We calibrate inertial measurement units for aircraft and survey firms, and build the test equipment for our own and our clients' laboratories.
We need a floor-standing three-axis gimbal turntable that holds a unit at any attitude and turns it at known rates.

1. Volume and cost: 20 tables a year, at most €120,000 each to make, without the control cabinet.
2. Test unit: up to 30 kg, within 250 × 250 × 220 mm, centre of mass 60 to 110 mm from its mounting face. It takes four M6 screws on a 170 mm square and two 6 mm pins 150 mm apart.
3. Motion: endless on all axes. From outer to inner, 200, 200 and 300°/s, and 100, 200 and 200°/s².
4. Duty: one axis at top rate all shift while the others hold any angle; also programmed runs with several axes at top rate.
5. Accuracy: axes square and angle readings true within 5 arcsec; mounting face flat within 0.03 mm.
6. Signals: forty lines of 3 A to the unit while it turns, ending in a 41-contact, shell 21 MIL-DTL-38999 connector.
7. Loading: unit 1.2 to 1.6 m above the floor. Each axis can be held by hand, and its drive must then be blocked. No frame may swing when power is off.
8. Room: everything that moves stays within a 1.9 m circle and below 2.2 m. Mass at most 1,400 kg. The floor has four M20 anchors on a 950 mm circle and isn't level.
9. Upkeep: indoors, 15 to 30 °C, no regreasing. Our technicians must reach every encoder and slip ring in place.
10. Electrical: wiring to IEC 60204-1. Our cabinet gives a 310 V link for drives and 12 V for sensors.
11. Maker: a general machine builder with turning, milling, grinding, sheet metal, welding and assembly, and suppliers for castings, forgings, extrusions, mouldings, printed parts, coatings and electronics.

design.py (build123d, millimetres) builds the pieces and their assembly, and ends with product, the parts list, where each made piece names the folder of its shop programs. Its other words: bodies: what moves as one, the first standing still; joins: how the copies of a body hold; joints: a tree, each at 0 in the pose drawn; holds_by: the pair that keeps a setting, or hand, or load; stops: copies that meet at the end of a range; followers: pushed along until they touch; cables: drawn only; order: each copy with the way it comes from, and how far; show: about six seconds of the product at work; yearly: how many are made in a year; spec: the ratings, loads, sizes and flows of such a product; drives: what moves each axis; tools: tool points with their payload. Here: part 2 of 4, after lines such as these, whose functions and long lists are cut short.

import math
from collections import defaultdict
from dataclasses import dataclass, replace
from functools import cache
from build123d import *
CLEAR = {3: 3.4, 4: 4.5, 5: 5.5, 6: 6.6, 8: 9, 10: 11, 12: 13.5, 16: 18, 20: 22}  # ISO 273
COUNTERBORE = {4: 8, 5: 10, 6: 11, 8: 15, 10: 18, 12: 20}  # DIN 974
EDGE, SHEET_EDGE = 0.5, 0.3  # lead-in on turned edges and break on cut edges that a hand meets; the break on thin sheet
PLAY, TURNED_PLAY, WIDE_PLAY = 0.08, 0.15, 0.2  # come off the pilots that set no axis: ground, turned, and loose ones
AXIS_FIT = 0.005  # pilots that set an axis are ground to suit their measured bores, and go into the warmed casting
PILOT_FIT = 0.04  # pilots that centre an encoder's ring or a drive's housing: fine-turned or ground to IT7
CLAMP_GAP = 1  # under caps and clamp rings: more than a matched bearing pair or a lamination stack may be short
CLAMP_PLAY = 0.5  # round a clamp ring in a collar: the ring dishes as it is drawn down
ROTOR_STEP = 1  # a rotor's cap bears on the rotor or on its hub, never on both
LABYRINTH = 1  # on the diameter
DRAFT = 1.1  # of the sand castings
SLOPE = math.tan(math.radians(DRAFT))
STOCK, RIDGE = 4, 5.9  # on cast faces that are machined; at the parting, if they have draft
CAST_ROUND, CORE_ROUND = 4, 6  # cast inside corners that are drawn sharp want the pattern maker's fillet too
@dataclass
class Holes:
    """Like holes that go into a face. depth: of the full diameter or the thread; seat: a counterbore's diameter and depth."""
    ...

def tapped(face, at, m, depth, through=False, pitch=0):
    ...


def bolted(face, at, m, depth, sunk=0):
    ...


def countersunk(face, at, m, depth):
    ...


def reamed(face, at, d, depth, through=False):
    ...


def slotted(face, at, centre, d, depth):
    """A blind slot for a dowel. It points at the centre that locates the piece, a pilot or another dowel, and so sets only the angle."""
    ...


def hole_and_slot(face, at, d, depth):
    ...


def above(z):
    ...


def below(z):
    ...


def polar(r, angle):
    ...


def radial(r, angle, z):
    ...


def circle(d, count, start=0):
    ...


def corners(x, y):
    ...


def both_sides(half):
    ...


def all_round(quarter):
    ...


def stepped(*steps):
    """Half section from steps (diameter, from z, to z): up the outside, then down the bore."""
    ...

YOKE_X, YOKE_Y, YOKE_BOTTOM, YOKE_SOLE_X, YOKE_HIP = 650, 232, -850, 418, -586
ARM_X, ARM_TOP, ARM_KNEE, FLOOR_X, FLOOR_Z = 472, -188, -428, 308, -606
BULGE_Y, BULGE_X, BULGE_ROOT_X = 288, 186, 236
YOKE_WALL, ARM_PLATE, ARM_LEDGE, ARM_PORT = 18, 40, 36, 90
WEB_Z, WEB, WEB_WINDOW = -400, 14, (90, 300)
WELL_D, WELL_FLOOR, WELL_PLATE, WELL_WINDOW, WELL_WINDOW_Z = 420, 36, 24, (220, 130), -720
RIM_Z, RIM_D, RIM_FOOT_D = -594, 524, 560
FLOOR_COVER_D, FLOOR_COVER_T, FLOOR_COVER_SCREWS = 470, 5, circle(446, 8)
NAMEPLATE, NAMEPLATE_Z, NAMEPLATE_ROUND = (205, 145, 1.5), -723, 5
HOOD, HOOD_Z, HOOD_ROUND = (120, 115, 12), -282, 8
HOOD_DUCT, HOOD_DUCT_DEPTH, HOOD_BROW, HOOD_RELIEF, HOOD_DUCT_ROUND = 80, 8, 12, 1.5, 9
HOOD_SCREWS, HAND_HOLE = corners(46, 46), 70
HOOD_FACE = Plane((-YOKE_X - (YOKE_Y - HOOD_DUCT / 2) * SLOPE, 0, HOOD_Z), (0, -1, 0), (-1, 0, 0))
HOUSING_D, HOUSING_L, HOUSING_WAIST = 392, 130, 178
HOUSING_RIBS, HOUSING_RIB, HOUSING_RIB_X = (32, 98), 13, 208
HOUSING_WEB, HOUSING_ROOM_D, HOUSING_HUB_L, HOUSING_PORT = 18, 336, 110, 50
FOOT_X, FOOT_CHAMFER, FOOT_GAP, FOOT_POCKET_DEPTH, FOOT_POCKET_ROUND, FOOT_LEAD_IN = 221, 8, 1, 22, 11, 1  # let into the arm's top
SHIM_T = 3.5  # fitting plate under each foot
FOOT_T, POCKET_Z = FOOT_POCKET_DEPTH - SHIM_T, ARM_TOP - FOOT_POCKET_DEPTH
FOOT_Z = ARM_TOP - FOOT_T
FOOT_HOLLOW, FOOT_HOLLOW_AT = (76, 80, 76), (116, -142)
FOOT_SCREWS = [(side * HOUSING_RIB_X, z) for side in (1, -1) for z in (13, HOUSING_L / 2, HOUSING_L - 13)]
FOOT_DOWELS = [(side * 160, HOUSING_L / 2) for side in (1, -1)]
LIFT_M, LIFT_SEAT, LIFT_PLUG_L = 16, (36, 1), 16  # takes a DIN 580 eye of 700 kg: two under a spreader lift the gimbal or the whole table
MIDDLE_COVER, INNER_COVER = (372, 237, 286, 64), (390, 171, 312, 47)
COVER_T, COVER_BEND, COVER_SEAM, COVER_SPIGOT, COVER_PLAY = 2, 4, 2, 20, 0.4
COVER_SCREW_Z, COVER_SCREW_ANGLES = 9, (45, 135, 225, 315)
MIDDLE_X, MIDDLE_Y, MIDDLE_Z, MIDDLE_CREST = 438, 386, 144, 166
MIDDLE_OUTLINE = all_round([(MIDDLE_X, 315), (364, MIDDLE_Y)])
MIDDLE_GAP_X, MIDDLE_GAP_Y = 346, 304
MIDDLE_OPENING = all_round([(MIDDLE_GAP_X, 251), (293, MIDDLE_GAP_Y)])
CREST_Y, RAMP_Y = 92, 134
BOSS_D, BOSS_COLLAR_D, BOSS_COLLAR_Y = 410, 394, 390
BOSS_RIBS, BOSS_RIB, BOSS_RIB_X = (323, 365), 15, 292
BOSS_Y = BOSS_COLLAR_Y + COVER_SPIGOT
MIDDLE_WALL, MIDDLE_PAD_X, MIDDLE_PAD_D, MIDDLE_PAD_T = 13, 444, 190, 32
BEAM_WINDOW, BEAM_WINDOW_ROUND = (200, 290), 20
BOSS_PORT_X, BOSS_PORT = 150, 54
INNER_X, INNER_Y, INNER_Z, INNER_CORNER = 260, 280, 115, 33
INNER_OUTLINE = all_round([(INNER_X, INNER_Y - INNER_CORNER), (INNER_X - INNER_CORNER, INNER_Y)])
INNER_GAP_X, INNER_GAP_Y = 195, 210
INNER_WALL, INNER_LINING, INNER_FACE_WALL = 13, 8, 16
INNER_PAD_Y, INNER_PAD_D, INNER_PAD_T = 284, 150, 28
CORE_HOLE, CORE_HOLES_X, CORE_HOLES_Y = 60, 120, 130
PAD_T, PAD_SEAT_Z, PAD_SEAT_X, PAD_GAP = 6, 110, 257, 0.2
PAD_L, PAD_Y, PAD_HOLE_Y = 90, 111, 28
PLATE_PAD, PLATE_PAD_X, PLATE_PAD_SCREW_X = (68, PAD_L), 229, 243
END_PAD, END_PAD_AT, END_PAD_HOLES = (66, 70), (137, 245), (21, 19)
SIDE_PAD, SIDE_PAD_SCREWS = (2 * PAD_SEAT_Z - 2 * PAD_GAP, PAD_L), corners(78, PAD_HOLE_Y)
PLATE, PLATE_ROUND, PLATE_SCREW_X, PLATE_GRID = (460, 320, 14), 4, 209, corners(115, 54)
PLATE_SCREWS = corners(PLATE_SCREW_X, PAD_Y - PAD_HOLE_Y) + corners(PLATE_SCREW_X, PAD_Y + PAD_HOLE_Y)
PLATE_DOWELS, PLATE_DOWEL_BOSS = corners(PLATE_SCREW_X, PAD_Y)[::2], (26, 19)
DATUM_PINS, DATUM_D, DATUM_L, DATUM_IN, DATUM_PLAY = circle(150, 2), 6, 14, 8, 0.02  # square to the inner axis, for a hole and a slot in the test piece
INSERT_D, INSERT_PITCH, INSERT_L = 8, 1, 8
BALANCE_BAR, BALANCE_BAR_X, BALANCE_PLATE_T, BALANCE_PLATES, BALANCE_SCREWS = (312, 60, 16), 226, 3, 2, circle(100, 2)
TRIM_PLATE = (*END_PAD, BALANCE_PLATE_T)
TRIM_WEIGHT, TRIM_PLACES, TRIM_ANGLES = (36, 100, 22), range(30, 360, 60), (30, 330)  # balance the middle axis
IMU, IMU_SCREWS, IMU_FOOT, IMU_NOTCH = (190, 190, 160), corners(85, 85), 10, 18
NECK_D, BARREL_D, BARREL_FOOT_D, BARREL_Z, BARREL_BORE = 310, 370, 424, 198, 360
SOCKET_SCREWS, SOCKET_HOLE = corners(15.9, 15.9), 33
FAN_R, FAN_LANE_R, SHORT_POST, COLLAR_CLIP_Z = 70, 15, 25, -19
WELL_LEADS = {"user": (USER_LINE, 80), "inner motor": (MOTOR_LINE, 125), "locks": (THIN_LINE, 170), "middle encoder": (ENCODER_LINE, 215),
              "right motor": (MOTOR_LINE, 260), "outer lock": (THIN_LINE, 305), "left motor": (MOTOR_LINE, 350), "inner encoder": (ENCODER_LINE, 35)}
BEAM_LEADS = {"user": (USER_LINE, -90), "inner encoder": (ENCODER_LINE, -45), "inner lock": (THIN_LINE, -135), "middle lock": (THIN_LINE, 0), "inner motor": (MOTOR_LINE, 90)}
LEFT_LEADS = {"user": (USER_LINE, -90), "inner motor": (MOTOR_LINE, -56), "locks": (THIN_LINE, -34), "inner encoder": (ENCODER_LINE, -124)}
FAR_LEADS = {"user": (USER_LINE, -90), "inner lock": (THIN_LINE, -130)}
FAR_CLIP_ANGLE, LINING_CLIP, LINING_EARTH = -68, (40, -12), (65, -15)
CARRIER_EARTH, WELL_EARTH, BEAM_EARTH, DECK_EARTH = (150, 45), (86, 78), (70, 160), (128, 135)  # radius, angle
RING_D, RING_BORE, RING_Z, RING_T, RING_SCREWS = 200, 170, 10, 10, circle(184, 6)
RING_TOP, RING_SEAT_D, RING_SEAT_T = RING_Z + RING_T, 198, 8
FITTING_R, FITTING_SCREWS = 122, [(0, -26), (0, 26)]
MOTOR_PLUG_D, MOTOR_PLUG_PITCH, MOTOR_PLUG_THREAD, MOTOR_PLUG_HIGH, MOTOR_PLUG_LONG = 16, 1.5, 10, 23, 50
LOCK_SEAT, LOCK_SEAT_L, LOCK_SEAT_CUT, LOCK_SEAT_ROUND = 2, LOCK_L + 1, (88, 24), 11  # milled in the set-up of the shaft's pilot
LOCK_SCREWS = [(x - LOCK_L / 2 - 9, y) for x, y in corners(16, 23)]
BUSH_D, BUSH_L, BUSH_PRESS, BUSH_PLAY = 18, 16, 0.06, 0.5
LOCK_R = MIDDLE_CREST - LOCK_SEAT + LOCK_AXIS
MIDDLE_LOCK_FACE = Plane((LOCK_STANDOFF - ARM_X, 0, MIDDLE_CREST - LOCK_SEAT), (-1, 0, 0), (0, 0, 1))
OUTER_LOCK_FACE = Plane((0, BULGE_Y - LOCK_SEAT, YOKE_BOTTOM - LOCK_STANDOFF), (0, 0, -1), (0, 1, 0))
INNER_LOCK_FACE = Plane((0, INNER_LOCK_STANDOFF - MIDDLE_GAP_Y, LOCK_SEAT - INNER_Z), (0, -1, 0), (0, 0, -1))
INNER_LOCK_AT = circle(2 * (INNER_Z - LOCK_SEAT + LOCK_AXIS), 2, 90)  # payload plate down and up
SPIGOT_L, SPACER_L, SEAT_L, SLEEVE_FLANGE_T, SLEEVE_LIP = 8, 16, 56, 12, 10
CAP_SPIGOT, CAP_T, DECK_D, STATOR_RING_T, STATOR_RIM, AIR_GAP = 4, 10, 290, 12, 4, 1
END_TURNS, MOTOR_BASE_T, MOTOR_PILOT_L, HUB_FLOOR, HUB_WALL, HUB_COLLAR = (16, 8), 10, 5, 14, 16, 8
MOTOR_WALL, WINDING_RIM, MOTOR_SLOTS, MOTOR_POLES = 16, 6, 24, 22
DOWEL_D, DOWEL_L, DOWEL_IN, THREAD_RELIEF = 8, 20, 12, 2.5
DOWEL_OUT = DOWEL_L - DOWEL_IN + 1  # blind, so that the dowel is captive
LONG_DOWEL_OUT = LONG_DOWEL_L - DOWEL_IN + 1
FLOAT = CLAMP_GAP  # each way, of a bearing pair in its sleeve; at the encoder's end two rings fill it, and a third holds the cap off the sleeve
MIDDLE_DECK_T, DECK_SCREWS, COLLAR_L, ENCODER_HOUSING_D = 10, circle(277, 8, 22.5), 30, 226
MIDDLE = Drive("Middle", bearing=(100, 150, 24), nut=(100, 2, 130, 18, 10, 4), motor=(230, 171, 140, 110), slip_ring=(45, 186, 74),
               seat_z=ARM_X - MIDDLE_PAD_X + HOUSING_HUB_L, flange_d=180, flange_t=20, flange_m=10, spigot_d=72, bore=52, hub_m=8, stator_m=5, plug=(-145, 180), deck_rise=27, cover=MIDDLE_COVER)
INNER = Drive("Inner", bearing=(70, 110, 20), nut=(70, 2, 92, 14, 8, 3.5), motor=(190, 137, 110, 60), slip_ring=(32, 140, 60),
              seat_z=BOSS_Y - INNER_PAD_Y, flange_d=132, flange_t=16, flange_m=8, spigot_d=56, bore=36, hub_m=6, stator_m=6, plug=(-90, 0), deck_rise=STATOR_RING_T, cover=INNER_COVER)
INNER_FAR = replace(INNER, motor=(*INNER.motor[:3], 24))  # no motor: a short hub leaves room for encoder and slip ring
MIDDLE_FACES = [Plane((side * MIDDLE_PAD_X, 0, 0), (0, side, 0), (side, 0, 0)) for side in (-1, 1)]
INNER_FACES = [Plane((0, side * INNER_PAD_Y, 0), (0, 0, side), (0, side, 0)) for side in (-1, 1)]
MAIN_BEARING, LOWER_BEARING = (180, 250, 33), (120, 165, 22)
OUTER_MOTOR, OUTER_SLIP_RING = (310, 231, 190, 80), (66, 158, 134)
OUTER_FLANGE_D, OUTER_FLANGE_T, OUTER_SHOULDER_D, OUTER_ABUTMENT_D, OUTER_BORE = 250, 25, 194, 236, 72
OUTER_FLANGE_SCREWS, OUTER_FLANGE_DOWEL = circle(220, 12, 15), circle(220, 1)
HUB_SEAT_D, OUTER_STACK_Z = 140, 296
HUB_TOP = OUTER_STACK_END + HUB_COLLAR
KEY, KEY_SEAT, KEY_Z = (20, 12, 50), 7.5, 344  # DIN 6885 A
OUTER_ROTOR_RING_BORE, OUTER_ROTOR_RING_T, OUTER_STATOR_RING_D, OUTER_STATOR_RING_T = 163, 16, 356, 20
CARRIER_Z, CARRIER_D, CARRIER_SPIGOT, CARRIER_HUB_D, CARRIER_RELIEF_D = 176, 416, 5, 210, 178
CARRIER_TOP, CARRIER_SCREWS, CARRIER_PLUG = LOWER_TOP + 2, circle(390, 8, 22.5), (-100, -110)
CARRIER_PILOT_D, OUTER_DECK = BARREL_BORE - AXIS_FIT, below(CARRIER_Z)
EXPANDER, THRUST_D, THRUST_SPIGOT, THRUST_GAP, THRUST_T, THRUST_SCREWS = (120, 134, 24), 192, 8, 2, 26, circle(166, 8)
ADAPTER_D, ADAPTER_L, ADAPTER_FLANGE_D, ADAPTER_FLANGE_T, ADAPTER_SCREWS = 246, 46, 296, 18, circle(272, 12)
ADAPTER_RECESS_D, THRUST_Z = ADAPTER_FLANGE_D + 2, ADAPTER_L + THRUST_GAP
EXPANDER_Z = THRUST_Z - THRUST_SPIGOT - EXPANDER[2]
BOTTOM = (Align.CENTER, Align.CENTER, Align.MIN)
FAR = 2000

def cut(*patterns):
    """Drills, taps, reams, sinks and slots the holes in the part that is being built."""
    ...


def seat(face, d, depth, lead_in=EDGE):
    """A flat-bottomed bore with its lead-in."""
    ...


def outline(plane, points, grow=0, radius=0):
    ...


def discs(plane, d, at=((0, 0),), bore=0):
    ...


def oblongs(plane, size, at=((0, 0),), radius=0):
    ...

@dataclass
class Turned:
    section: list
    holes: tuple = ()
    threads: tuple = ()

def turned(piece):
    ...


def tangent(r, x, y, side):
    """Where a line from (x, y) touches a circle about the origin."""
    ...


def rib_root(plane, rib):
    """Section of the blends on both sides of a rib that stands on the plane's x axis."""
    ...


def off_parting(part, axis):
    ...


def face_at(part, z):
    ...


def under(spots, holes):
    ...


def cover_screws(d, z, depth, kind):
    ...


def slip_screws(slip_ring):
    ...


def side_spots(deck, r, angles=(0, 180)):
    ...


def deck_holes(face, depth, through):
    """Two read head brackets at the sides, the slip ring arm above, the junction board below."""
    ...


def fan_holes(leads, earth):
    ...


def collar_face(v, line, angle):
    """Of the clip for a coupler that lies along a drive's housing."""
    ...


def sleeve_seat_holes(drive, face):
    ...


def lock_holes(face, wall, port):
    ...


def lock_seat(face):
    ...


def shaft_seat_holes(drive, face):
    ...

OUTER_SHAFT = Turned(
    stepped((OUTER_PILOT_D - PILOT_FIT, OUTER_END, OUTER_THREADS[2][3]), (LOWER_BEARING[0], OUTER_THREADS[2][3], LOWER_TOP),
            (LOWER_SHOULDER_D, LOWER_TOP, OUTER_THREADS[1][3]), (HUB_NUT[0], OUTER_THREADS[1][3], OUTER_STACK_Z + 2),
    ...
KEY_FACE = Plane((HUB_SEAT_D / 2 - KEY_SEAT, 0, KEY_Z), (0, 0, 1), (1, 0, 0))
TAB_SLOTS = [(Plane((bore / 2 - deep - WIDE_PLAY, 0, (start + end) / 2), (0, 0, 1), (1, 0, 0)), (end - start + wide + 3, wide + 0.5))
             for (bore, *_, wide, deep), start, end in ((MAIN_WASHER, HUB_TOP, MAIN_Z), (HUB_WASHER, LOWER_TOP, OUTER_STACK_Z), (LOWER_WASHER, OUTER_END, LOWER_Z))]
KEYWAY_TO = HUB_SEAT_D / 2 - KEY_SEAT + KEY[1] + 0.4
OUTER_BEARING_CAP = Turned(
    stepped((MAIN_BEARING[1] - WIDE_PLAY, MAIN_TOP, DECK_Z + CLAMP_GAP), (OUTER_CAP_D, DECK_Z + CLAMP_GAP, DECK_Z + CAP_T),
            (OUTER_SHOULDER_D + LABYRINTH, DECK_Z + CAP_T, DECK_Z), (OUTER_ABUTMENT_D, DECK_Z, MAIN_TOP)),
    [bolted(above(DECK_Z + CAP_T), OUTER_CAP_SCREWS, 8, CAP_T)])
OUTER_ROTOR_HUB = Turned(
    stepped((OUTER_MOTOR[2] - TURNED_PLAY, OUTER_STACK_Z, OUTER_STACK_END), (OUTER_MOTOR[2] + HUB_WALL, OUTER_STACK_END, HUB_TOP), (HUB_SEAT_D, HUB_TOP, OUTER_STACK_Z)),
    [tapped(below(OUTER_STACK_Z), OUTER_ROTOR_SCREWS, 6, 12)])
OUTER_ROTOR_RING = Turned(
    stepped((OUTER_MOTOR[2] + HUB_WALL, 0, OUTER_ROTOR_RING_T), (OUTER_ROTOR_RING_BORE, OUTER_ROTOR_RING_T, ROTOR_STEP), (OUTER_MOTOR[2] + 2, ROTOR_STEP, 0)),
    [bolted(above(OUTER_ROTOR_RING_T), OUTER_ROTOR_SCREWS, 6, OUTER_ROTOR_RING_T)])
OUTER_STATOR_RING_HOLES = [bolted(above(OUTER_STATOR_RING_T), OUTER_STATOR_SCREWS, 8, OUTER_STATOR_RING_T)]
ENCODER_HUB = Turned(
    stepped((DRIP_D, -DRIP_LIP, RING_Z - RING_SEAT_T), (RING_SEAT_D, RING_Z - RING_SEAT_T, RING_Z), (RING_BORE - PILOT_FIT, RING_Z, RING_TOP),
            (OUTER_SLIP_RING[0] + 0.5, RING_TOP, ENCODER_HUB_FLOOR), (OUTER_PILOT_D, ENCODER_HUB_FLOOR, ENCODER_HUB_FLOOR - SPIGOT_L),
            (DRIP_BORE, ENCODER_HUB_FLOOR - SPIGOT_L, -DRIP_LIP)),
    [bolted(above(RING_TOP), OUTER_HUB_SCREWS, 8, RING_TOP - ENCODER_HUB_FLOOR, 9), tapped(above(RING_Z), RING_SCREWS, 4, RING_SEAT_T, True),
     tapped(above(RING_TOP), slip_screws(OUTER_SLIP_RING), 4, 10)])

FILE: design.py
YOKE_ADAPTER = Turned(
    stepped((ADAPTER_FLANGE_D, 0, ADAPTER_FLANGE_T), (ADAPTER_D - WIDE_PLAY, ADAPTER_FLANGE_T, ADAPTER_L),
            (EXPANDER[1], ADAPTER_L, EXPANDER_Z), (EXPANDER[0], EXPANDER_Z, 0)),
    [bolted(above(ADAPTER_L), OUTER_FLANGE_SCREWS, 12, ADAPTER_L), bolted(below(0), ADAPTER_SCREWS, 10, ADAPTER_FLANGE_T, 11),
     reamed(below(0), OUTER_FLANGE_DOWEL, DOWEL_D, DOWEL_OUT), tapped(above(ADAPTER_L), THRUST_SCREWS, 10, 28)])
THRUST_TOP = Plane((0, 0, THRUST_Z + THRUST_T), (0, 1, 0), (0, 0, 1))
THRUST_RING = Turned(
    stepped((EXPANDER[1] - WIDE_PLAY, THRUST_Z - THRUST_SPIGOT, THRUST_Z), (THRUST_D, THRUST_Z, THRUST_Z + THRUST_T),
            (EXPANDER[0] + 2 * WIDE_PLAY, THRUST_Z + THRUST_T, THRUST_Z - THRUST_SPIGOT)),
    [bolted(THRUST_TOP, THRUST_SCREWS, 10, THRUST_T), tapped(THRUST_TOP, fan_holes(WELL_LEADS, WELL_EARTH), 4, 10)])
CARRIER_TOOLING_HOLES = Holes(OUTER_DECK, circle(320, 4), CLEAR[6], BARREL_Z + CARRIER_SPIGOT - CARRIER_Z, seat=(COUNTERBORE[10], 7))
CARRIER_HOLES = [bolted(OUTER_DECK, CARRIER_SCREWS, 10, BARREL_Z - CARRIER_Z), *deck_holes(OUTER_DECK, 12, False), tapped(OUTER_DECK, [polar(*CARRIER_EARTH)], 4, 12),
                 tapped(OUTER_DECK, [CARRIER_PLUG], MOTOR_PLUG_D, BARREL_Z + CARRIER_SPIGOT - CARRIER_Z, True, MOTOR_PLUG_PITCH)]


def shaft_spacer(bearing, shoulder_d):
    return Turned(stepped((shoulder_d, 0, SPACER_L), (bearing[0] + WIDE_PLAY, SPACER_L, 0)))


def bore_spacer(bearing, abutment_d):
    return Turned(stepped((bearing[1] - WIDE_PLAY, 0, SPACER_L), (abutment_d, SPACER_L, 0)))


def make_outer_shaft():
    with BuildPart() as shaft:
        add(turned(OUTER_SHAFT))
        for floor, size in ((KEY_FACE, (KEY[2], KEY[0])), *TAB_SLOTS):
            with BuildSketch(floor):
                SlotOverall(*size)
            extrude(amount=KEY[1], mode=Mode.SUBTRACT)
    return shaft.part


def make_outer_rotor_hub():
    with BuildPart() as hub:
        add(turned(OUTER_ROTOR_HUB))
        extrude(oblongs(above(OUTER_STACK_Z), (KEYWAY_TO, KEY[0]), [(KEYWAY_TO / 2, 0)]), HUB_TOP - OUTER_STACK_Z, mode=Mode.SUBTRACT)
    return hub.part


def make_outer_stator_ring():
    with BuildPart() as ring:
        extrude(discs(Plane.XY, OUTER_STATOR_RING_D, bore=OUTER_MOTOR[0] - 2 * STATOR_RIM), OUTER_STATOR_RING_T)
        cut(*OUTER_STATOR_RING_HOLES)
    return ring.part


def carrier_blank():
    sole, web, top = CARRIER_Z - STOCK, BARREL_Z + CARRIER_SPIGOT, CARRIER_TOP + STOCK
    bore = LOWER_BEARING[1] / 2 - STOCK
    with BuildPart() as blank:
        with BuildSketch(Plane.XZ) as section:
            Polygon((CARRIER_D / 2, sole), (CARRIER_D / 2 - 1, web), (CARRIER_HUB_D / 2 + 2, web), (CARRIER_HUB_D / 2, top), (bore, top), (bore - 2, sole), align=None)
            fillet(section.vertices().sort_by_distance((CARRIER_HUB_D / 2, web))[0], CORE_ROUND)
        revolve(axis=Axis.Z)
    return blank.part


def make_bearing_carrier():
    with BuildPart() as carrier:
        add(carrier_blank())
        extrude(discs(above(CARRIER_Z), FAR), CARRIER_TOP - CARRIER_Z, mode=Mode.INTERSECT)
        extrude(discs(above(BARREL_Z), FAR, bore=CARRIER_PILOT_D), 2 * CARRIER_SPIGOT, mode=Mode.SUBTRACT)
        rim = carrier.edges().filter_by(GeomType.CIRCLE).filter_by_position(Axis.Z, BARREL_Z + 1, FAR).sort_by(SortBy.RADIUS)[-1]
        chamfer(rim, EDGE)
        seat(above(CARRIER_TOP), LOWER_BEARING[1], CARRIER_TOP - CARRIER_Z)
        seat(OUTER_DECK, CARRIER_RELIEF_D, BARREL_Z - CARRIER_Z)
        cut(CARRIER_TOOLING_HOLES, *CARRIER_HOLES)
    return carrier.part


def make_outer_bearing_cap():
    return turned(OUTER_BEARING_CAP)


def make_outer_shaft_spacer():
    return turned(shaft_spacer(MAIN_BEARING, OUTER_SHOULDER_D))


def make_outer_bore_spacer():
    return turned(bore_spacer(MAIN_BEARING, OUTER_ABUTMENT_D))


def make_outer_rotor_ring():
    return turned(OUTER_ROTOR_RING)


def make_encoder_hub():
    return turned(ENCODER_HUB)


def make_yoke_adapter():
    return turned(YOKE_ADAPTER)


def make_thrust_ring():
    return turned(THRUST_RING)


# ================================================================ yoke
PORT_X = ARM_X + HOUSING_L / 2
COVER_SEAT_Z = RIM_Z - FLOOR_COVER_T
YOKE_SOLE_HOLES = [tapped(below(YOKE_BOTTOM + ADAPTER_FLANGE_T), ADAPTER_SCREWS, 10, WELL_FLOOR - ADAPTER_FLANGE_T, True)]
YOKE_ARM_HOLES = [tapped(above(POCKET_Z), [(side * (ARM_X + z), x) for side in (1, -1) for x, z in FOOT_SCREWS], 12, 25),
                  reamed(above(POCKET_Z), [(side * (ARM_X + z), x) for side in (1, -1) for x, z in FOOT_DOWELS], DOWEL_D, DOWEL_IN)]
YOKE_FLOOR_HOLES = [tapped(above(COVER_SEAT_Z), FLOOR_COVER_SCREWS, 5, 13)]
YOKE_SIDE_HOLES = [tapped(HOOD_FACE, HOOD_SCREWS, 4, 10), *lock_holes(OUTER_LOCK_FACE, YOKE_WALL, BULGE_Y - WELL_D / 2)]


def yoke_outline(bottom, top):
    """The U; its lower bevels run on to the given bottom."""
    sole = YOKE_SOLE_X + (bottom - YOKE_BOTTOM) * (YOKE_X - YOKE_SOLE_X) / (YOKE_HIP - YOKE_BOTTOM)
    return both_sides([(sole, bottom), (YOKE_X, YOKE_HIP), (YOKE_X, top), (ARM_X, top), (ARM_X, ARM_KNEE), (FLOOR_X, FLOOR_Z)])


YOKE_PLAN = all_round([(FAR, YOKE_Y), (BULGE_ROOT_X, YOKE_Y), (BULGE_X, BULGE_Y)])


def yoke_blank():
    lean = YOKE_Y * SLOPE
    with BuildPart() as blank:
        extrude(outline(Plane.XZ, yoke_outline(YOKE_BOTTOM - RIDGE + lean, ARM_TOP + RIDGE - lean), lean), BULGE_Y + 1, taper=DRAFT)
        extrude(outline(Plane.XY, YOKE_PLAN), -FAR, mode=Mode.INTERSECT)
        fillet(blank.edges().filter_by_position(Axis.Y, -FAR, -1), CAST_ROUND)
        mirror(about=Plane.XZ)
        revolve(outline(Plane.XZ, [(0, FLOOR_Z - 2), (RIM_FOOT_D / 2, FLOOR_Z - 2), (RIM_D / 2, RIM_Z), (0, RIM_Z)]), Axis.Z)
    return blank.part


def yoke_core():
    """The hollow of beam and arms, with a web in each arm and the round well over the shaft."""
    well_floor, roof = YOKE_BOTTOM + WELL_FLOOR, FLOOR_Z - YOKE_WALL
    with BuildPart() as core:
        extrude(outline(Plane.XZ, yoke_outline(YOKE_BOTTOM, ARM_TOP - ARM_PLATE + YOKE_WALL), -YOKE_WALL), BULGE_Y, both=True)
        extrude(outline(Plane.XY, YOKE_PLAN, -YOKE_WALL), -FAR, mode=Mode.INTERSECT)
        fillet(core.edges(), CORE_ROUND)
        extrude(oblongs(Plane.YZ, (2 * ARM_LEDGE, 2 * ARM_LEDGE), [(side * YOKE_Y, POCKET_Z) for side in (1, -1)], CORE_ROUND), YOKE_X, both=True, mode=Mode.SUBTRACT)
        with BuildSketch(above(WEB_Z)):
            Rectangle(FAR, FAR)
            with Locations(*[(side * (ARM_X + YOKE_X) / 2, 0) for side in (1, -1)]):
                RectangleRounded(*WEB_WINDOW, 30, mode=Mode.SUBTRACT)
        extrude(amount=WEB, mode=Mode.SUBTRACT)
        revolve(outline(Plane.XZ, [(0, roof - 1), (RIM_D / 2 + 2, roof - 1), (RIM_D / 2 - 8, RIM_Z - YOKE_WALL), (0, RIM_Z - YOKE_WALL)]), Axis.Z)
        with BuildPart(mode=Mode.SUBTRACT):
            extrude(discs(above(YOKE_BOTTOM), WELL_D + 2 * YOKE_WALL), FLOOR_Z - YOKE_BOTTOM)
            extrude(oblongs(Plane.YZ, WELL_WINDOW, [(0, WELL_WINDOW_Z)], 30), WELL_D, both=True, mode=Mode.SUBTRACT)
        extrude(discs(above(well_floor), WELL_D), RIM_Z - well_floor)
        extrude(discs(below(well_floor), WELL_D, bore=ADAPTER_FLANGE_D + 2 * WELL_PLATE), WELL_FLOOR - WELL_PLATE)
        extrude(discs(below(well_floor), ADAPTER_D - 2 * STOCK), WELL_FLOOR)
        extrude(discs(below(YOKE_BOTTOM + ADAPTER_FLANGE_T - STOCK), ADAPTER_RECESS_D - 2 * STOCK), ADAPTER_FLANGE_T + 2 * STOCK)
        extrude(discs(above(ARM_TOP - ARM_PLATE - CORE_ROUND), ARM_PORT, circle(2 * PORT_X, 2)), ARM_PLATE + CORE_ROUND + 3 * STOCK)
        extrude(discs(HOOD_FACE.offset(2), HAND_HOLE), -2 * YOKE_WALL)
    return core.part


FOOT_POCKET = (2 * (ARM_X + HOUSING_L + FOOT_GAP), 2 * (FOOT_X + FOOT_GAP))


def make_yoke():
    with BuildPart() as yoke:
        add(yoke_blank())
        add(yoke_core(), mode=Mode.SUBTRACT)
        extrude(discs(above(YOKE_BOTTOM), FAR), ARM_TOP - YOKE_BOTTOM, mode=Mode.INTERSECT)
        extrude(oblongs(above(POCKET_Z), FOOT_POCKET, radius=FOOT_POCKET_ROUND), FOOT_POCKET_DEPTH, mode=Mode.SUBTRACT)
        extrude(oblongs(above(ARM_TOP - FOOT_LEAD_IN), FOOT_POCKET, radius=FOOT_POCKET_ROUND), 2 * FOOT_LEAD_IN, taper=-45, mode=Mode.SUBTRACT)
        seat(below(YOKE_BOTTOM), ADAPTER_RECESS_D, ADAPTER_FLANGE_T)
        seat(below(YOKE_BOTTOM + ADAPTER_FLANGE_T), ADAPTER_D, WELL_FLOOR)
        seat(above(RIM_Z), FLOOR_COVER_D + 2, FLOOR_COVER_T)
        lock_seat(OUTER_LOCK_FACE)
        cut(*YOKE_SOLE_HOLES, *YOKE_ARM_HOLES, *YOKE_FLOOR_HOLES, *YOKE_SIDE_HOLES)
    return yoke.part


FLOOR_COVER_HOLES = [countersunk(above(FLOOR_COVER_T), FLOOR_COVER_SCREWS, 5, FLOOR_COVER_T)]
HOOD_HOLES = [countersunk(above(HOOD[2]), HOOD_SCREWS, 4, HOOD[2])]


def make_floor_cover():
    with BuildPart() as cover:
        extrude(discs(Plane.XY, FLOOR_COVER_D), FLOOR_COVER_T)
        chamfer(face_at(cover, FLOOR_COVER_T).edges(), EDGE)
        cut(*FLOOR_COVER_HOLES)
    return cover.part


def make_nameplate():
    with BuildPart() as plate:
        extrude(oblongs(Plane.XY, NAMEPLATE, radius=NAMEPLATE_ROUND), NAMEPLATE[2])
    return plate.part


def make_hood():
    """Covers the arm's hand hole and lets air out downward."""
    with BuildPart() as hood:
        Box(*HOOD, align=BOTTOM)
        fillet(hood.edges().filter_by(Axis.Y).group_by(Axis.Z)[-1], HOOD_ROUND)
        extrude(oblongs(Plane.XY, (HOOD_DUCT, HOOD[1])), HOOD_RELIEF, mode=Mode.SUBTRACT)
        extrude(oblongs(Plane.XY, (HOOD_DUCT, HOOD[1]), [(0, -HOOD_BROW)], HOOD_DUCT_ROUND), HOOD_DUCT_DEPTH, mode=Mode.SUBTRACT)
        cut(*HOOD_HOLES)
    return hood.part


FOOT_SOLE = Plane((0, FOOT_Z, 0), (1, 0, 0), (0, -1, 0))
FOOT_HOLES = bolted(Plane((0, ARM_TOP, 0), (-1, 0, 0), (0, 1, 0)), FOOT_SCREWS, 12, FOOT_T, 8)
HOUSING_HOLES = [FOOT_HOLES, *hole_and_slot(FOOT_SOLE, FOOT_DOWELS, DOWEL_D, LONG_DOWEL_OUT - SHIM_T), *sleeve_seat_holes(MIDDLE, above(HOUSING_HUB_L))]
LIFT_HOLE = replace(tapped(radial(HOUSING_D / 2, 90, HOUSING_L / 2), [(0, 0)], LIFT_M, (HOUSING_D - HOUSING_ROOM_D) / 2, True), seat=LIFT_SEAT)
SHIM, SHIM_MIDDLE = (2 * FOOT_X, HOUSING_L), (0, HOUSING_L / 2)
SHIM_HOLES = [bolted(above(SHIM_T), FOOT_SCREWS, 12, SHIM_T), bolted(above(SHIM_T), FOOT_DOWELS, DOWEL_D, SHIM_T), Holes(above(SHIM_T), [SHIM_MIDDLE], ARM_PORT, SHIM_T)]
HOUSING_COVER_HOLES = cover_screws(MIDDLE.cover_spigot_d, HOUSING_L + COVER_SEAM + COVER_SCREW_Z, 10, tapped)


def housing_blank():
    r, lean = HOUSING_D / 2, FOOT_X * SLOPE
    stock = RIDGE - lean
    sole, end, corner = FOOT_Z - stock, HOUSING_L + stock, FOOT_CHAMFER + stock
    with BuildPart() as blank:
        with BuildSketch():
            Circle(r)
            add(outline(Plane.XY, both_sides([(0, sole - lean), (FOOT_X, sole), (FOOT_X, ARM_TOP - 1), (HOUSING_WAIST, ARM_TOP), (HOUSING_WAIST, 0)])))
            fillet([v for v in vertices() if abs(abs(v.X) - HOUSING_WAIST) < 0.1], CORE_ROUND)
        extrude(amount=2 * HOUSING_L, both=True)
        extrude(outline(Plane.XZ, both_sides([(0, -RIDGE), (FOOT_X + 1, -stock), (FOOT_X + 1, end - corner - 1), (FOOT_X - corner, end), (0, end + lean)])),
                HOUSING_D, both=True, mode=Mode.INTERSECT)
        for z in HOUSING_RIBS:
            with BuildPart():
                wedge = all_round([(FOOT_X, HOUSING_RIB / 2 - 0.5), (0, HOUSING_RIB / 2 - 0.5 + lean)])
                extrude(outline(Plane.XZ.shift_origin((0, 0, z)), wedge), HOUSING_D, both=True)
                revolve(rib_root(Plane((0, r, z), (0, 0, 1), (-1, 0, 0)), HOUSING_RIB), Axis.Z)
                for side in (1, -1):
                    extrude(rib_root(Plane((side * HOUSING_WAIST, 0, z), (0, 0, 1), (0, side, 0)), HOUSING_RIB), HOUSING_D, both=True)
                web = both_sides([(HOUSING_RIB_X, ARM_TOP - 2), tangent(r - 0.6, HOUSING_RIB_X, ARM_TOP, 1)])
                extrude(outline(above(z), web), 2 * HOUSING_RIB, both=True, mode=Mode.INTERSECT)
        with BuildPart():
            extrude(discs(above(HOUSING_L), MIDDLE.cover_spigot_d + 2 * STOCK), 2 * COVER_SPIGOT)
            extrude(outline(Plane.XZ, both_sides([(FOOT_X, 0), (FOOT_X, end + COVER_SPIGOT), (0, end + COVER_SPIGOT + lean)])),
                    HOUSING_D, both=True, mode=Mode.INTERSECT)
    return blank.part


def hub_core(drive, start, end):
    """Half section of the rough bore for a bearing sleeve whose flange lies at z = 0: relieved behind its seat."""
    return [(0, start), *stepped((drive.sleeve_d + 2 * STOCK, start, -SEAT_L), (drive.sleeve_d - 2 * STOCK, -SEAT_L, end)), (0, end)]


def housing_core():
    mouth = HOUSING_L + COVER_SPIGOT + 3 * STOCK
    with BuildPart() as core:
        extrude(discs(above(HOUSING_WEB), HOUSING_ROOM_D, bore=MIDDLE.hub_d), mouth - HOUSING_WEB)
        fillet(core.edges().group_by(Axis.Z)[0], CORE_ROUND)
        extrude(oblongs(above(HOUSING_L / 2), FOOT_HOLLOW, both_sides([FOOT_HOLLOW_AT]), 3 * CORE_ROUND), FOOT_HOLLOW[2] / 2, both=True)
        extrude(discs(above(HOUSING_HUB_L + STOCK), HOUSING_ROOM_D), mouth - HOUSING_HUB_L - STOCK)
        revolve(outline(Plane.XZ.shift_origin((0, 0, HOUSING_HUB_L)), hub_core(MIDDLE, -HOUSING_HUB_L - 3 * STOCK, 2 * STOCK)), Axis.Z)
    return core.part


def make_arm_housing():
    with BuildPart() as housing:
        add(housing_blank())
        add(housing_core(), mode=Mode.SUBTRACT)
        extrude(oblongs(Plane.XY, (FAR, -2 * FOOT_Z)), HOUSING_L + COVER_SPIGOT, mode=Mode.INTERSECT)
        extrude(discs(above(HOUSING_L), FAR, bore=MIDDLE.cover_spigot_d), COVER_SPIGOT, mode=Mode.SUBTRACT)
        chamfer(housing.edges().filter_by(GeomType.CIRCLE).group_by(Axis.Z)[-1].group_by(SortBy.RADIUS)[-1], EDGE)
        chamfer(face_at(housing, 0).outer_wire().edges(), EDGE)
        chamfer(face_at(housing, HOUSING_L).outer_wire().edges().filter_by_position(Axis.X, -HOUSING_RIB_X, HOUSING_RIB_X), EDGE)
        extrude(discs(above(HOUSING_HUB_L), MIDDLE.hub_d + STOCK), 2 * STOCK, mode=Mode.SUBTRACT)
        seat(above(HOUSING_HUB_L), MIDDLE.sleeve_d, SEAT_L + 1)
        extrude(discs(FOOT_SOLE, HOUSING_PORT, [(0, HOUSING_L / 2)]), FOOT_Z + HOUSING_ROOM_D / 2 - STOCK, mode=Mode.SUBTRACT)
        seat(below(0).shift_origin((0, LOCK_R, 0)), BUSH_D, BUSH_L)
        seat(LIFT_HOLE.face, *LIFT_SEAT, lead_in=LIFT_SEAT[1])
        cut(*HOUSING_HOLES, *HOUSING_COVER_HOLES, LIFT_HOLE)
    return housing.part


def make_fitting_plate():
    """The pair is reground at assembly until the middle axis stands square to the outer one within 3 arcsec."""
    with BuildPart() as plate:
        extrude(oblongs(Plane.XY, SHIM, [SHIM_MIDDLE], FOOT_POCKET_ROUND), SHIM_T)
        cut(*SHIM_HOLES)
    return plate.part


def cover_holes(cover):
    return cover_screws(cover[0], COVER_SCREW_Z, COVER_T, bolted)


def drive_cover(cover):
    d, length, end_d, cone = cover
    with BuildPart() as cup:
        with BuildSketch(Plane.XZ) as section:
            Polygon((0, 0), (d / 2, 0), (d / 2, length - cone), (end_d / 2, length), (0, length), align=None)
            fillet([v for v in section.vertices() if v.X > 1 and v.Y > 1], COVER_BEND + COVER_T)
        revolve(axis=Axis.Z)
        offset(amount=-COVER_T, openings=cup.faces().sort_by(Axis.Z)[0])
        cut(*cover_holes(cover))
    return cup.part


def make_middle_cover():
    return drive_cover(MIDDLE_COVER)

def make_inner_cover():
    return drive_cover(INNER_COVER)


# ================================================================ middle frame
BOSS_FACES = [face.offset(INNER.seat_z) for face in INNER_FACES]
MIDDLE_FRAME_HOLES = [*[h for face in MIDDLE_FACES for h in shaft_seat_holes(MIDDLE, face)], *[h for face in BOSS_FACES for h in sleeve_seat_holes(INNER, face)]]
PAD_BACK = Plane((MIDDLE_PAD_T - MIDDLE_PAD_X, 0, 0), (0, 0, 1), (1, 0, 0))  # behind the left beam's window
INNER_BUSH_HOLES = replace(reamed(Plane((0, -MIDDLE_GAP_Y, 0), (1, 0, 0), (0, 1, 0)), INNER_LOCK_AT, BUSH_D, BUSH_L, True), sink=BUSH_D + 2 * EDGE)
MIDDLE_FRAME_JIG_HOLES = [*lock_holes(MIDDLE_LOCK_FACE, MIDDLE_WALL + 1, MIDDLE_WALL + 1), tapped(PAD_BACK, fan_holes(BEAM_LEADS, BEAM_EARTH), 4, 11), INNER_BUSH_HOLES,
                          *[tapped(Plane(face.location * h.face.location), h.at, h.d, h.depth) for face in BOSS_FACES
                            for h in cover_screws(INNER.cover_spigot_d, COVER_SEAM + COVER_SCREW_Z - COVER_SPIGOT, 10, tapped)]]
MIDDLE_SIDE = all_round([(FAR / 4, MIDDLE_Z), (RAMP_Y, MIDDLE_Z), (CREST_Y, MIDDLE_CREST)])


def frame_half(outside, opening, face_z, high):
    """The upper half of a frame that has these outlines at face_z, with draft from z = 0."""
    extrude(outline(Plane.XY, outside, face_z * SLOPE), high, taper=DRAFT)
    extrude(outline(below(high), opening, (high - face_z) * SLOPE), high, taper=DRAFT, mode=Mode.SUBTRACT)


def stock_pad(face, d, back):
    """A round pad on a frame's side, with stock and draft on its face."""
    with BuildPart() as pad:
        extrude(discs(face.offset(-back), d), back + 3 * STOCK)
        ridge = Plane(face.origin, (0, 0, 1), Vector(0, 0, 1).cross(face.z_dir))
        extrude(outline(ridge, both_sides([(d, -back), (d, RIDGE - d * SLOPE), (0, RIDGE)])), d, both=True, mode=Mode.INTERSECT)
    return pad.part


def middle_frame_blank():
    with BuildPart() as bosses:
        frame_half(MIDDLE_OUTLINE, MIDDLE_OPENING, MIDDLE_Z, BOSS_D)
        extrude(discs(Plane.XZ, BOSS_D), FAR, both=True, mode=Mode.INTERSECT)
        fillet(off_parting(bosses, Axis.Z), CAST_ROUND)
    with BuildPart() as blank:
        frame_half(MIDDLE_OUTLINE, MIDDLE_OPENING, MIDDLE_Z, BOSS_D)
        extrude(outline(Plane.YZ, MIDDLE_SIDE), FAR, both=True, mode=Mode.INTERSECT)
        fillet(off_parting(blank, Axis.Z), CAST_ROUND)
        add(bosses.part)
        web = both_sides([(BOSS_RIB_X, MIDDLE_Z - 2), (BOSS_RIB_X, MIDDLE_Z), tangent(BOSS_D / 2 - 0.6, BOSS_RIB_X, MIDDLE_Z, 1)])
        for y in (*BOSS_RIBS, *(-y for y in BOSS_RIBS)):
            with BuildPart():
                wedge = both_sides([(BOSS_RIB / 2, MIDDLE_Z - 3), (BOSS_RIB / 2 - 1.5, BOSS_D / 2 + 1)])
                extrude(outline(Plane.YZ.shift_origin((0, y, 0)), wedge), BOSS_D, both=True)
                extrude(rib_root(Plane.YZ.shift_origin((0, y, MIDDLE_Z)), BOSS_RIB), BOSS_D - 1, both=True)
                revolve(rib_root(Plane((BOSS_D / 2, y, 0), (0, 1, 0), (0, 0, -1)), BOSS_RIB - 2), Axis.Y)
                extrude(outline(Plane.XZ.offset(-y), web), BOSS_RIB, both=True, mode=Mode.INTERSECT)
        mirror(about=Plane.XY)
        add([stock_pad(face, BOSS_COLLAR_D, COVER_SPIGOT + 10) for face in BOSS_FACES])
        add([stock_pad(face, MIDDLE_PAD_D, 10) for face in MIDDLE_FACES])
    return blank.part


def middle_frame_core():
    """The ring-shaped hollow, open at the shaft seats and under the covers."""
    with BuildPart() as core:
        extrude(outline(Plane.YZ, MIDDLE_SIDE, -MIDDLE_WALL), FAR, both=True)
        with BuildSketch():
            add(outline(Plane.XY, MIDDLE_OUTLINE, 1 - MIDDLE_WALL))
            add(outline(Plane.XY, MIDDLE_OPENING, MIDDLE_WALL - 1), mode=Mode.SUBTRACT)
        extrude(amount=BOSS_D, both=True, mode=Mode.INTERSECT)
        fillet(core.edges(), CORE_ROUND)
        for face in BOSS_FACES:
            extrude(discs(face.offset(-MIDDLE_WALL), INNER.cover_spigot_d - 2 * MIDDLE_WALL - 2), MIDDLE_GAP_Y - BOSS_Y + 2 * MIDDLE_WALL)
            extrude(discs(face.offset(MIDDLE_Y - BOSS_Y - MIDDLE_WALL), BOSS_D - 2 * MIDDLE_WALL), MIDDLE_GAP_Y - MIDDLE_Y + 2 * MIDDLE_WALL)
            extrude(discs(face, INNER.hub_d), -MIDDLE_PAD_T, mode=Mode.SUBTRACT)
            extrude(discs(face, INNER.sleeve_d + 2 * (STOCK + MIDDLE_WALL)), MIDDLE_GAP_Y - BOSS_Y, mode=Mode.SUBTRACT)
            extrude(discs(face.offset(3 * STOCK), BOSS_PORT, circle(2 * BOSS_PORT_X, 2, 90)), -3 * STOCK - 2 * MIDDLE_WALL)
        for face in MIDDLE_FACES:
            extrude(discs(face, MIDDLE_PAD_D), -MIDDLE_PAD_T, mode=Mode.SUBTRACT)
            extrude(discs(face.offset(3 * STOCK), MIDDLE.spigot_d - 2 * STOCK), -3 * STOCK - MIDDLE_PAD_T)
            extrude(oblongs(face.offset(MIDDLE_GAP_X - MIDDLE_PAD_X), BEAM_WINDOW, radius=BEAM_WINDOW_ROUND), MIDDLE_WALL, both=True)
    return core.part


def boss_core(face):
    with BuildPart() as core:
        revolve(outline(Plane.XZ, hub_core(INNER, MIDDLE_GAP_Y - BOSS_Y - 3 * STOCK, 3 * STOCK)), Axis.Z)
    return core.part.moved(face.location)


def make_middle_frame():
    with BuildPart() as frame:
        add(middle_frame_blank())
        add([middle_frame_core(), *map(boss_core, BOSS_FACES)], mode=Mode.SUBTRACT)
        Box(2 * MIDDLE_PAD_X, 2 * BOSS_Y, FAR, mode=Mode.INTERSECT)
        for face in BOSS_FACES:
            extrude(discs(face, BOSS_D, bore=INNER.cover_spigot_d), -COVER_SPIGOT, mode=Mode.SUBTRACT)
            chamfer([e for e in frame.edges().filter_by(GeomType.CIRCLE) if (e.arc_center - face.origin).length < 0.1 and e.radius > BOSS_PORT_X], EDGE)
            seat(face, INNER.sleeve_d, SEAT_L + 1)
        for face in MIDDLE_FACES:
            seat(face, MIDDLE.spigot_d, SPIGOT_L + 2)
        lock_seat(MIDDLE_LOCK_FACE)
        cut(*MIDDLE_FRAME_HOLES, *MIDDLE_FRAME_JIG_HOLES)
    return frame.part


# ================================================================ inner frame
PLATE_PAD_HOLES = [countersunk(above(PAD_T), [(PLATE_PAD_SCREW_X - PLATE_PAD_X, y) for y in (-PAD_HOLE_Y, PAD_HOLE_Y)], 5, PAD_T),
                   bolted(above(PAD_T), [(PLATE_SCREW_X - PLATE_PAD_X, y) for y in (-PAD_HOLE_Y, 0, PAD_HOLE_Y)], 8, PAD_T)]
END_PAD_PATTERN = [countersunk(above(PAD_T), [p for p in corners(*END_PAD_HOLES) if p[0] > 0], 5, PAD_T),
                   bolted(above(PAD_T), [p for p in corners(*END_PAD_HOLES) if p[0] < 0], 6, PAD_T)]
SIDE_PAD_HOLES = [countersunk(above(PAD_T), SIDE_PAD_SCREWS, 5, PAD_T)]
PAD_FACES = [above(PAD_SEAT_Z), below(-PAD_SEAT_Z)]
SIDE_FACES = [Plane((side * PAD_SEAT_X, 0, 0), (0, 0, 1), (side, 0, 0)) for side in (1, -1)]
PAYLOAD_SOCKET_FACE = below(-INNER_Z).shift_origin((0, END_PAD_AT[1] - 3, -INNER_Z))


def pad_spots(x, y):
    return [Pos(u, v) * Rot(0, 0, 0 if u >= 0 else 180) for u, v in dict.fromkeys(corners(x, y))]


PLATE_PAD_SPOTS, END_PAD_SPOTS, SIDE_PAD_SPOTS = pad_spots(PLATE_PAD_X, PAD_Y), pad_spots(*END_PAD_AT), pad_spots(0, PAD_Y)
PLATE_DOWEL_HOLES = reamed(PAD_FACES[0], PLATE_DOWELS, DOWEL_D, DOWEL_IN)
INNER_FRAME_HOLES = [
    *[h for face in INNER_FACES for h in shaft_seat_holes(INNER, face)],
    *[tapped(face, under(PLATE_PAD_SPOTS, PLATE_PAD_HOLES[0]) + under(END_PAD_SPOTS, END_PAD_PATTERN[0]), 5, 17) for face in PAD_FACES],
    *[tapped(face, PLATE_SCREWS, 8, 17) for face in PAD_FACES],
    *[tapped(face, under(END_PAD_SPOTS, END_PAD_PATTERN[1]), 6, 10) for face in PAD_FACES],
    *[tapped(face, under(SIDE_PAD_SPOTS, SIDE_PAD_HOLES[0]), 5, 13) for face in SIDE_FACES],
    tapped(PAYLOAD_SOCKET_FACE, SOCKET_SCREWS, 3, 7),
    tapped(INNER_LOCK_FACE, LOCK_SCREWS[::3], 6, INNER_FACE_WALL - LOCK_SEAT, True), tapped(INNER_LOCK_FACE, LOCK_SCREWS[1:3], 6, 10), PLATE_DOWEL_HOLES]
INSERT_HOLES = replace(tapped(below(0), IMU_SCREWS, INSERT_D, INSERT_L + 1.5, pitch=INSERT_PITCH), run_out=2)
DATUM_HOLES = reamed(below(0), DATUM_PINS, DATUM_D, DATUM_IN)
PLATE_HOLES = [bolted(above(PLATE[2]), PLATE_SCREWS, 8, PLATE[2], 10), tapped(above(PLATE[2]), PLATE_GRID, 6, PLATE[2], True), INSERT_HOLES, DATUM_HOLES,
               *hole_and_slot(below(0), [(x, -y) for x, y in PLATE_DOWELS], DOWEL_D, LONG_DOWEL_OUT - PAD_T)]
BALANCE_BAR_HOLES = [bolted(above(BALANCE_BAR[2]), [(y, BALANCE_BAR_X - x) for x, y in PLATE_SCREWS if x > 0], 8, BALANCE_BAR[2], 9),
                     tapped(above(BALANCE_BAR[2]), BALANCE_SCREWS, 8, BALANCE_BAR[2], True)]
BALANCE_PLATE_HOLES = bolted(above(BALANCE_PLATE_T), BALANCE_SCREWS, 8, BALANCE_PLATE_T)
TRIM_PLATE_HOLES = bolted(above(TRIM_PLATE[2]), END_PAD_PATTERN[1].at, 6, TRIM_PLATE[2])
TRIM_WEIGHT_HOLES = [bolted(above(TRIM_WEIGHT[2]), FITTING_SCREWS, 4, TRIM_WEIGHT[2], TRIM_WEIGHT[2] - 11)]


def lining_face(side, x, z):
    """A place on the drafted wall of the opening, at the near (-1) or far (1) end."""
    return Plane((-side * x, side * (INNER_GAP_Y - (INNER_Z + z) * SLOPE), z), (-side, 0, 0), (0, -side, -SLOPE))


LINING_CLIP_FACE, LINING_EARTH_FACE = lining_face(-1, *LINING_CLIP), lining_face(1, *LINING_EARTH)
INNER_FRAME_JIG_HOLES = [tapped(face, [(0, 0)], 4, INNER_LINING + 2, True) for face in (LINING_CLIP_FACE, LINING_EARTH_FACE)]


def inner_frame_blank():
    with BuildPart() as blank:
        frame_half(INNER_OUTLINE, corners(INNER_GAP_X, INNER_GAP_Y), INNER_Z, INNER_Z)
        fillet(off_parting(blank, Axis.Z), CAST_ROUND)
        mirror(about=Plane.XY)
        add([stock_pad(face, INNER_PAD_D, 10) for face in INNER_FACES])
    return blank.part


def inner_frame_core():
    """The ring-shaped hollow, open at the shaft seats and through eight holes in the lining."""
    with BuildPart() as core:
        with BuildSketch():
            add(outline(Plane.XY, INNER_OUTLINE, -INNER_WALL))
            Rectangle(2 * (INNER_GAP_X + INNER_LINING), 2 * (INNER_GAP_Y + INNER_LINING), mode=Mode.SUBTRACT)
        extrude(amount=INNER_Z - INNER_FACE_WALL, both=True)
        fillet(core.edges(), CORE_ROUND)
        extrude(discs(PAD_FACES[0], PLATE_DOWEL_BOSS[0], PLATE_DOWELS), -PLATE_DOWEL_BOSS[1], mode=Mode.SUBTRACT)
        for face in INNER_FACES:
            extrude(discs(face, INNER_PAD_D - 10), -INNER_PAD_T, mode=Mode.SUBTRACT)
            extrude(discs(face.offset(3 * STOCK), INNER.spigot_d - 2 * STOCK), -3 * STOCK - INNER_PAD_T)
        for face, at in CORE_HOLE_FACES:
            extrude(discs(face, CORE_HOLE, at), 3 * STOCK, both=True)
    return core.part


CORE_HOLE_FACES = [(radial(-gap, angle, 0), circle(2 * at, 2)) for gap, at, angles in
                   ((INNER_GAP_X, CORE_HOLES_Y, (0, 180)), (INNER_GAP_Y, CORE_HOLES_X, (90, 270))) for angle in angles]


def make_inner_frame():
    with BuildPart() as frame:
        add(inner_frame_blank())
        add(inner_frame_core(), mode=Mode.SUBTRACT)
        Box(FAR, 2 * INNER_PAD_Y, FAR, mode=Mode.INTERSECT)
        for face in PAD_FACES:
            extrude(oblongs(face, (PLATE_PAD[0] + 10, PAD_L + 2 * PAD_GAP), corners(PLATE_PAD_X, PAD_Y)), PAD_T, mode=Mode.SUBTRACT)
            extrude(oblongs(face, (END_PAD[0] + 2 * PAD_GAP, END_PAD[1] + 10), corners(*END_PAD_AT)), PAD_T, mode=Mode.SUBTRACT)
        for face in SIDE_FACES:
            extrude(oblongs(face, (2 * INNER_Z, PAD_L + 2 * PAD_GAP), circle(2 * PAD_Y, 2, 90)), PAD_T, mode=Mode.SUBTRACT)
        for face in INNER_FACES:
            seat(face, INNER.spigot_d, SPIGOT_L + 2)
        extrude(discs(PAYLOAD_SOCKET_FACE, SOCKET_HOLE), -INNER_FACE_WALL - 1, mode=Mode.SUBTRACT)
        lock_seat(INNER_LOCK_FACE)
        cut(*INNER_FRAME_HOLES, *INNER_FRAME_JIG_HOLES)
    return frame.part


def block(size, holes, radius=0):
    with BuildPart() as part:
        extrude(oblongs(Plane.XY, size, radius=radius), size[2])
        cut(*holes)
    return part.part


def make_plate_pad():
    return block((*PLATE_PAD, PAD_T), PLATE_PAD_HOLES)


def make_end_pad():
    return block((*END_PAD, PAD_T), END_PAD_PATTERN)


def make_side_pad():
    return block((*SIDE_PAD, PAD_T), SIDE_PAD_HOLES)


def make_payload_plate():
    """Flat within 0.02 as mounted: it is ground on both faces, as are its pads, in one set, and their seats on the frame."""
    with BuildPart() as plate:
        extrude(oblongs(Plane.XY, PLATE, radius=PLATE_ROUND), PLATE[2])
        chamfer(plate.edges().filter_by(Plane.XY), EDGE)
        cut(*PLATE_HOLES)
        chamfer(face_at(plate, PLATE[2]).edges().filter_by(GeomType.CIRCLE).group_by(SortBy.RADIUS)[-1], EDGE)
    return plate.part


def make_balance_bar():
    return block(BALANCE_BAR, BALANCE_BAR_HOLES)


def make_balance_plate():
    return block((*BALANCE_BAR[:2], BALANCE_PLATE_T), [BALANCE_PLATE_HOLES], PLATE_ROUND)


def make_trim_plate():
    return block(TRIM_PLATE, [TRIM_PLATE_HOLES], PLATE_ROUND)


def make_trim_weight():
    return block(TRIM_WEIGHT, TRIM_WEIGHT_HOLES)


# ================================================================ middle and inner axes
def stub_shaft(v):
    return Turned(
        stepped((v.spigot_d - AXIS_FIT, -SPIGOT_L, 0), (v.flange_d, 0, v.flange_t), (v.shoulder_d, v.flange_t, v.bearing_z),
                (v.bearing[0], v.bearing_z, v.thread_end), (v.pilot_d - PILOT_FIT, v.thread_end, v.end_z), (v.bore, v.end_z, -SPIGOT_L)),
        [bolted(below(0), v.flange_screws, v.flange_m, v.flange_t), slotted(below(0), *v.flange_dowel, (0, 0), DOWEL_D, DOWEL_OUT),
         tapped(above(v.end_z), v.hub_screws, v.hub_m, 14), reamed(above(v.end_z), v.hub_dowel, DOWEL_D, DOWEL_IN)], v.threads)


def bearing_sleeve(v):
    start, floor = v.bearing_z - SLEEVE_LIP, v.bearing_z - FLOAT
    return Turned(
        stepped((v.sleeve_d - AXIS_FIT, start, v.seat_z), (v.sleeve_flange_d - PILOT_FIT, v.seat_z, v.face_z), (v.bearing[1], v.face_z, floor),
                (v.abutment_d, floor, floor - 2), (v.shoulder_d + LABYRINTH, floor - 2, start)),
        [bolted(above(v.face_z), v.sleeve_screws, 6, SLEEVE_FLANGE_T, 7), bolted(above(v.face_z), v.housing_screws, 8, SLEEVE_FLANGE_T), tapped(above(v.face_z), v.cap_screws, 6, 12)])


def bearing_cap(v):
    start, top = v.nut_z + FLOAT, v.face_z + CAP_T
    return Turned(stepped((v.bearing[1] - WIDE_PLAY, start, v.face_z), (v.cap_d, v.face_z, top), (v.abutment_d, top, start)),
                  [bolted(above(top), v.cap_screws, 6, CAP_T, 4)])


def locating_ring(v):
    with BuildPart() as ring:
        extrude(discs(Plane.XY, v.locating_d, bore=v.abutment_d), FLOAT)
    return ring.part


def housing_foot(v):
    """Half section of a housing's floor, which is piloted on the sleeve's flange."""
    return stepped((v.cap_d + 2, v.face_z + MOTOR_BASE_T, v.face_z), (v.sleeve_flange_d, v.face_z, v.face_z - MOTOR_PILOT_L))


def housing_foot_holes(v):
    return bolted(below(v.face_z), v.housing_screws, 8, MOTOR_BASE_T)


DECK_SEAT_Z, DECK_PILOT_D = MIDDLE.deck_z - MIDDLE_DECK_T, MIDDLE.housing_d + 2
FAR_CLIP_FACE = radial(DECK_D / 2, FAR_CLIP_ANGLE, INNER_FAR.deck_z + COLLAR_CLIP_Z)


def motor_housing(v):
    """On the middle axis a collar rises past the stator's clamp ring, and carries the encoder deck clear of it."""
    start, top = v.face_z - MOTOR_PILOT_L, v.stack_end - CLAMP_GAP
    wall, holes = [(v.housing_d, start, top)], []
    if v is MIDDLE:
        wall = [(v.housing_d, start, DECK_SEAT_Z - COLLAR_L), (DECK_D, DECK_SEAT_Z - COLLAR_L, DECK_SEAT_Z), (DECK_PILOT_D, DECK_SEAT_Z, top)]
        holes = [tapped(above(DECK_SEAT_Z), DECK_SCREWS, 4, 12), *[tapped(collar_face(v, *lead), [(0, 0)], 4, 8) for lead in LEFT_LEADS.values()]]
    return Turned(
        stepped(*wall, (v.motor[0], top, v.stack_z), (v.motor[0] - 2 * STATOR_RIM, v.stack_z, v.face_z + MOTOR_BASE_T)) + housing_foot(v),
        [housing_foot_holes(v), tapped(above(top), v.stator_screws, v.stator_m, 13), *holes,
         tapped(v.plug_face, [(0, 0)], MOTOR_PLUG_D, MOTOR_WALL + STATOR_RIM, True, MOTOR_PLUG_PITCH)])


def encoder_housing():
    """Its end is the inner axis's encoder deck."""
    v = INNER_FAR
    deck, collar = above(v.deck_z), v.deck_z - COLLAR_L
    return Turned(
        stepped((ENCODER_HOUSING_D, v.face_z - MOTOR_PILOT_L, collar), (DECK_D, collar, v.deck_z),
                (v.motor[0] - 2 * STATOR_RIM, v.deck_z, v.face_z + MOTOR_BASE_T)) + housing_foot(v),
        [housing_foot_holes(v), *deck_holes(deck, 12, False), tapped(deck, [polar(*DECK_EARTH)], 4, 12),
         *[tapped(face, [(0, 0)], 4, 8) for face in (FAR_CLIP_FACE, *(collar_face(v, *lead) for lead in FAR_LEADS.values()))]])


def middle_deck():
    deck, start = above(MIDDLE.deck_z), DECK_SEAT_Z - CAP_SPIGOT
    return Turned(
        stepped((DECK_PILOT_D - TURNED_PLAY, start, DECK_SEAT_Z), (DECK_D, DECK_SEAT_Z, MIDDLE.deck_z), (RING_D + 2, MIDDLE.deck_z, start)),
        [bolted(deck, DECK_SCREWS, 4, MIDDLE_DECK_T), *deck_holes(deck, MIDDLE_DECK_T + CAP_SPIGOT, True), tapped(deck, [polar(*DECK_EARTH)], 4, 8)])


def stator_ring(v):
    """Clamps the stack. The inner one is wider, and takes the trim weights in any of six places."""
    top = v.stack_end + STATOR_RING_T
    trim = [tapped(above(top), under(side_spots(Location(), FITTING_R, TRIM_PLACES), TRIM_WEIGHT_HOLES[0]), 4, STATOR_RING_T, True)] * (v is INNER)
    return Turned(stepped((DECK_D if trim else DECK_PILOT_D - CLAMP_PLAY, v.stack_end, top), (v.motor[0] - 2 * STATOR_RIM, top, v.stack_end)),
                  [bolted(above(top), v.stator_screws, v.stator_m, STATOR_RING_T, v.stator_m + 1), *trim])


def rotor_hub(v):
    start, floor = v.end_z - SPIGOT_L, v.end_z + HUB_FLOOR
    return Turned(
        stepped((v.motor[2] + HUB_WALL, start, v.stack_z), (v.motor[2] - TURNED_PLAY, v.stack_z, v.stack_end), (v.motor[2] - 2 * HUB_WALL, v.stack_end, floor),
                (v.bore, floor, v.end_z), (v.pilot_d, v.end_z, start)),
        [bolted(above(floor), v.hub_screws, v.hub_m, HUB_FLOOR), reamed(below(v.end_z), v.hub_dowel, DOWEL_D, DOWEL_OUT),
         tapped(above(v.stack_end), v.rotor_screws, 6, 12)])


def rotor_cap(v):
    start, keeper, ring, top = v.stack_end - CAP_SPIGOT, v.stack_end + ROTOR_STEP, v.deck_z + RING_Z, v.deck_z + RING_TOP
    return Turned(
        stepped((v.motor[2] - 2 * HUB_WALL - PILOT_FIT, start, v.stack_end), (v.motor[2] - 2, v.stack_end, keeper), (v.motor[2] + HUB_WALL, keeper, ring - RING_SEAT_T),
                (RING_SEAT_D, ring - RING_SEAT_T, ring), (RING_BORE - PILOT_FIT, ring, top), (v.slip_ring[0] + 0.5, top, start)),
        [bolted(above(top), v.rotor_screws, 6, top - v.stack_end, 7), tapped(above(ring), RING_SCREWS, 4, RING_SEAT_T, True),
         tapped(above(top), slip_screws(v.slip_ring), 4, 10)])


def make_middle_shaft():
    return turned(stub_shaft(MIDDLE))


def make_middle_bearing_sleeve():
    return turned(bearing_sleeve(MIDDLE))
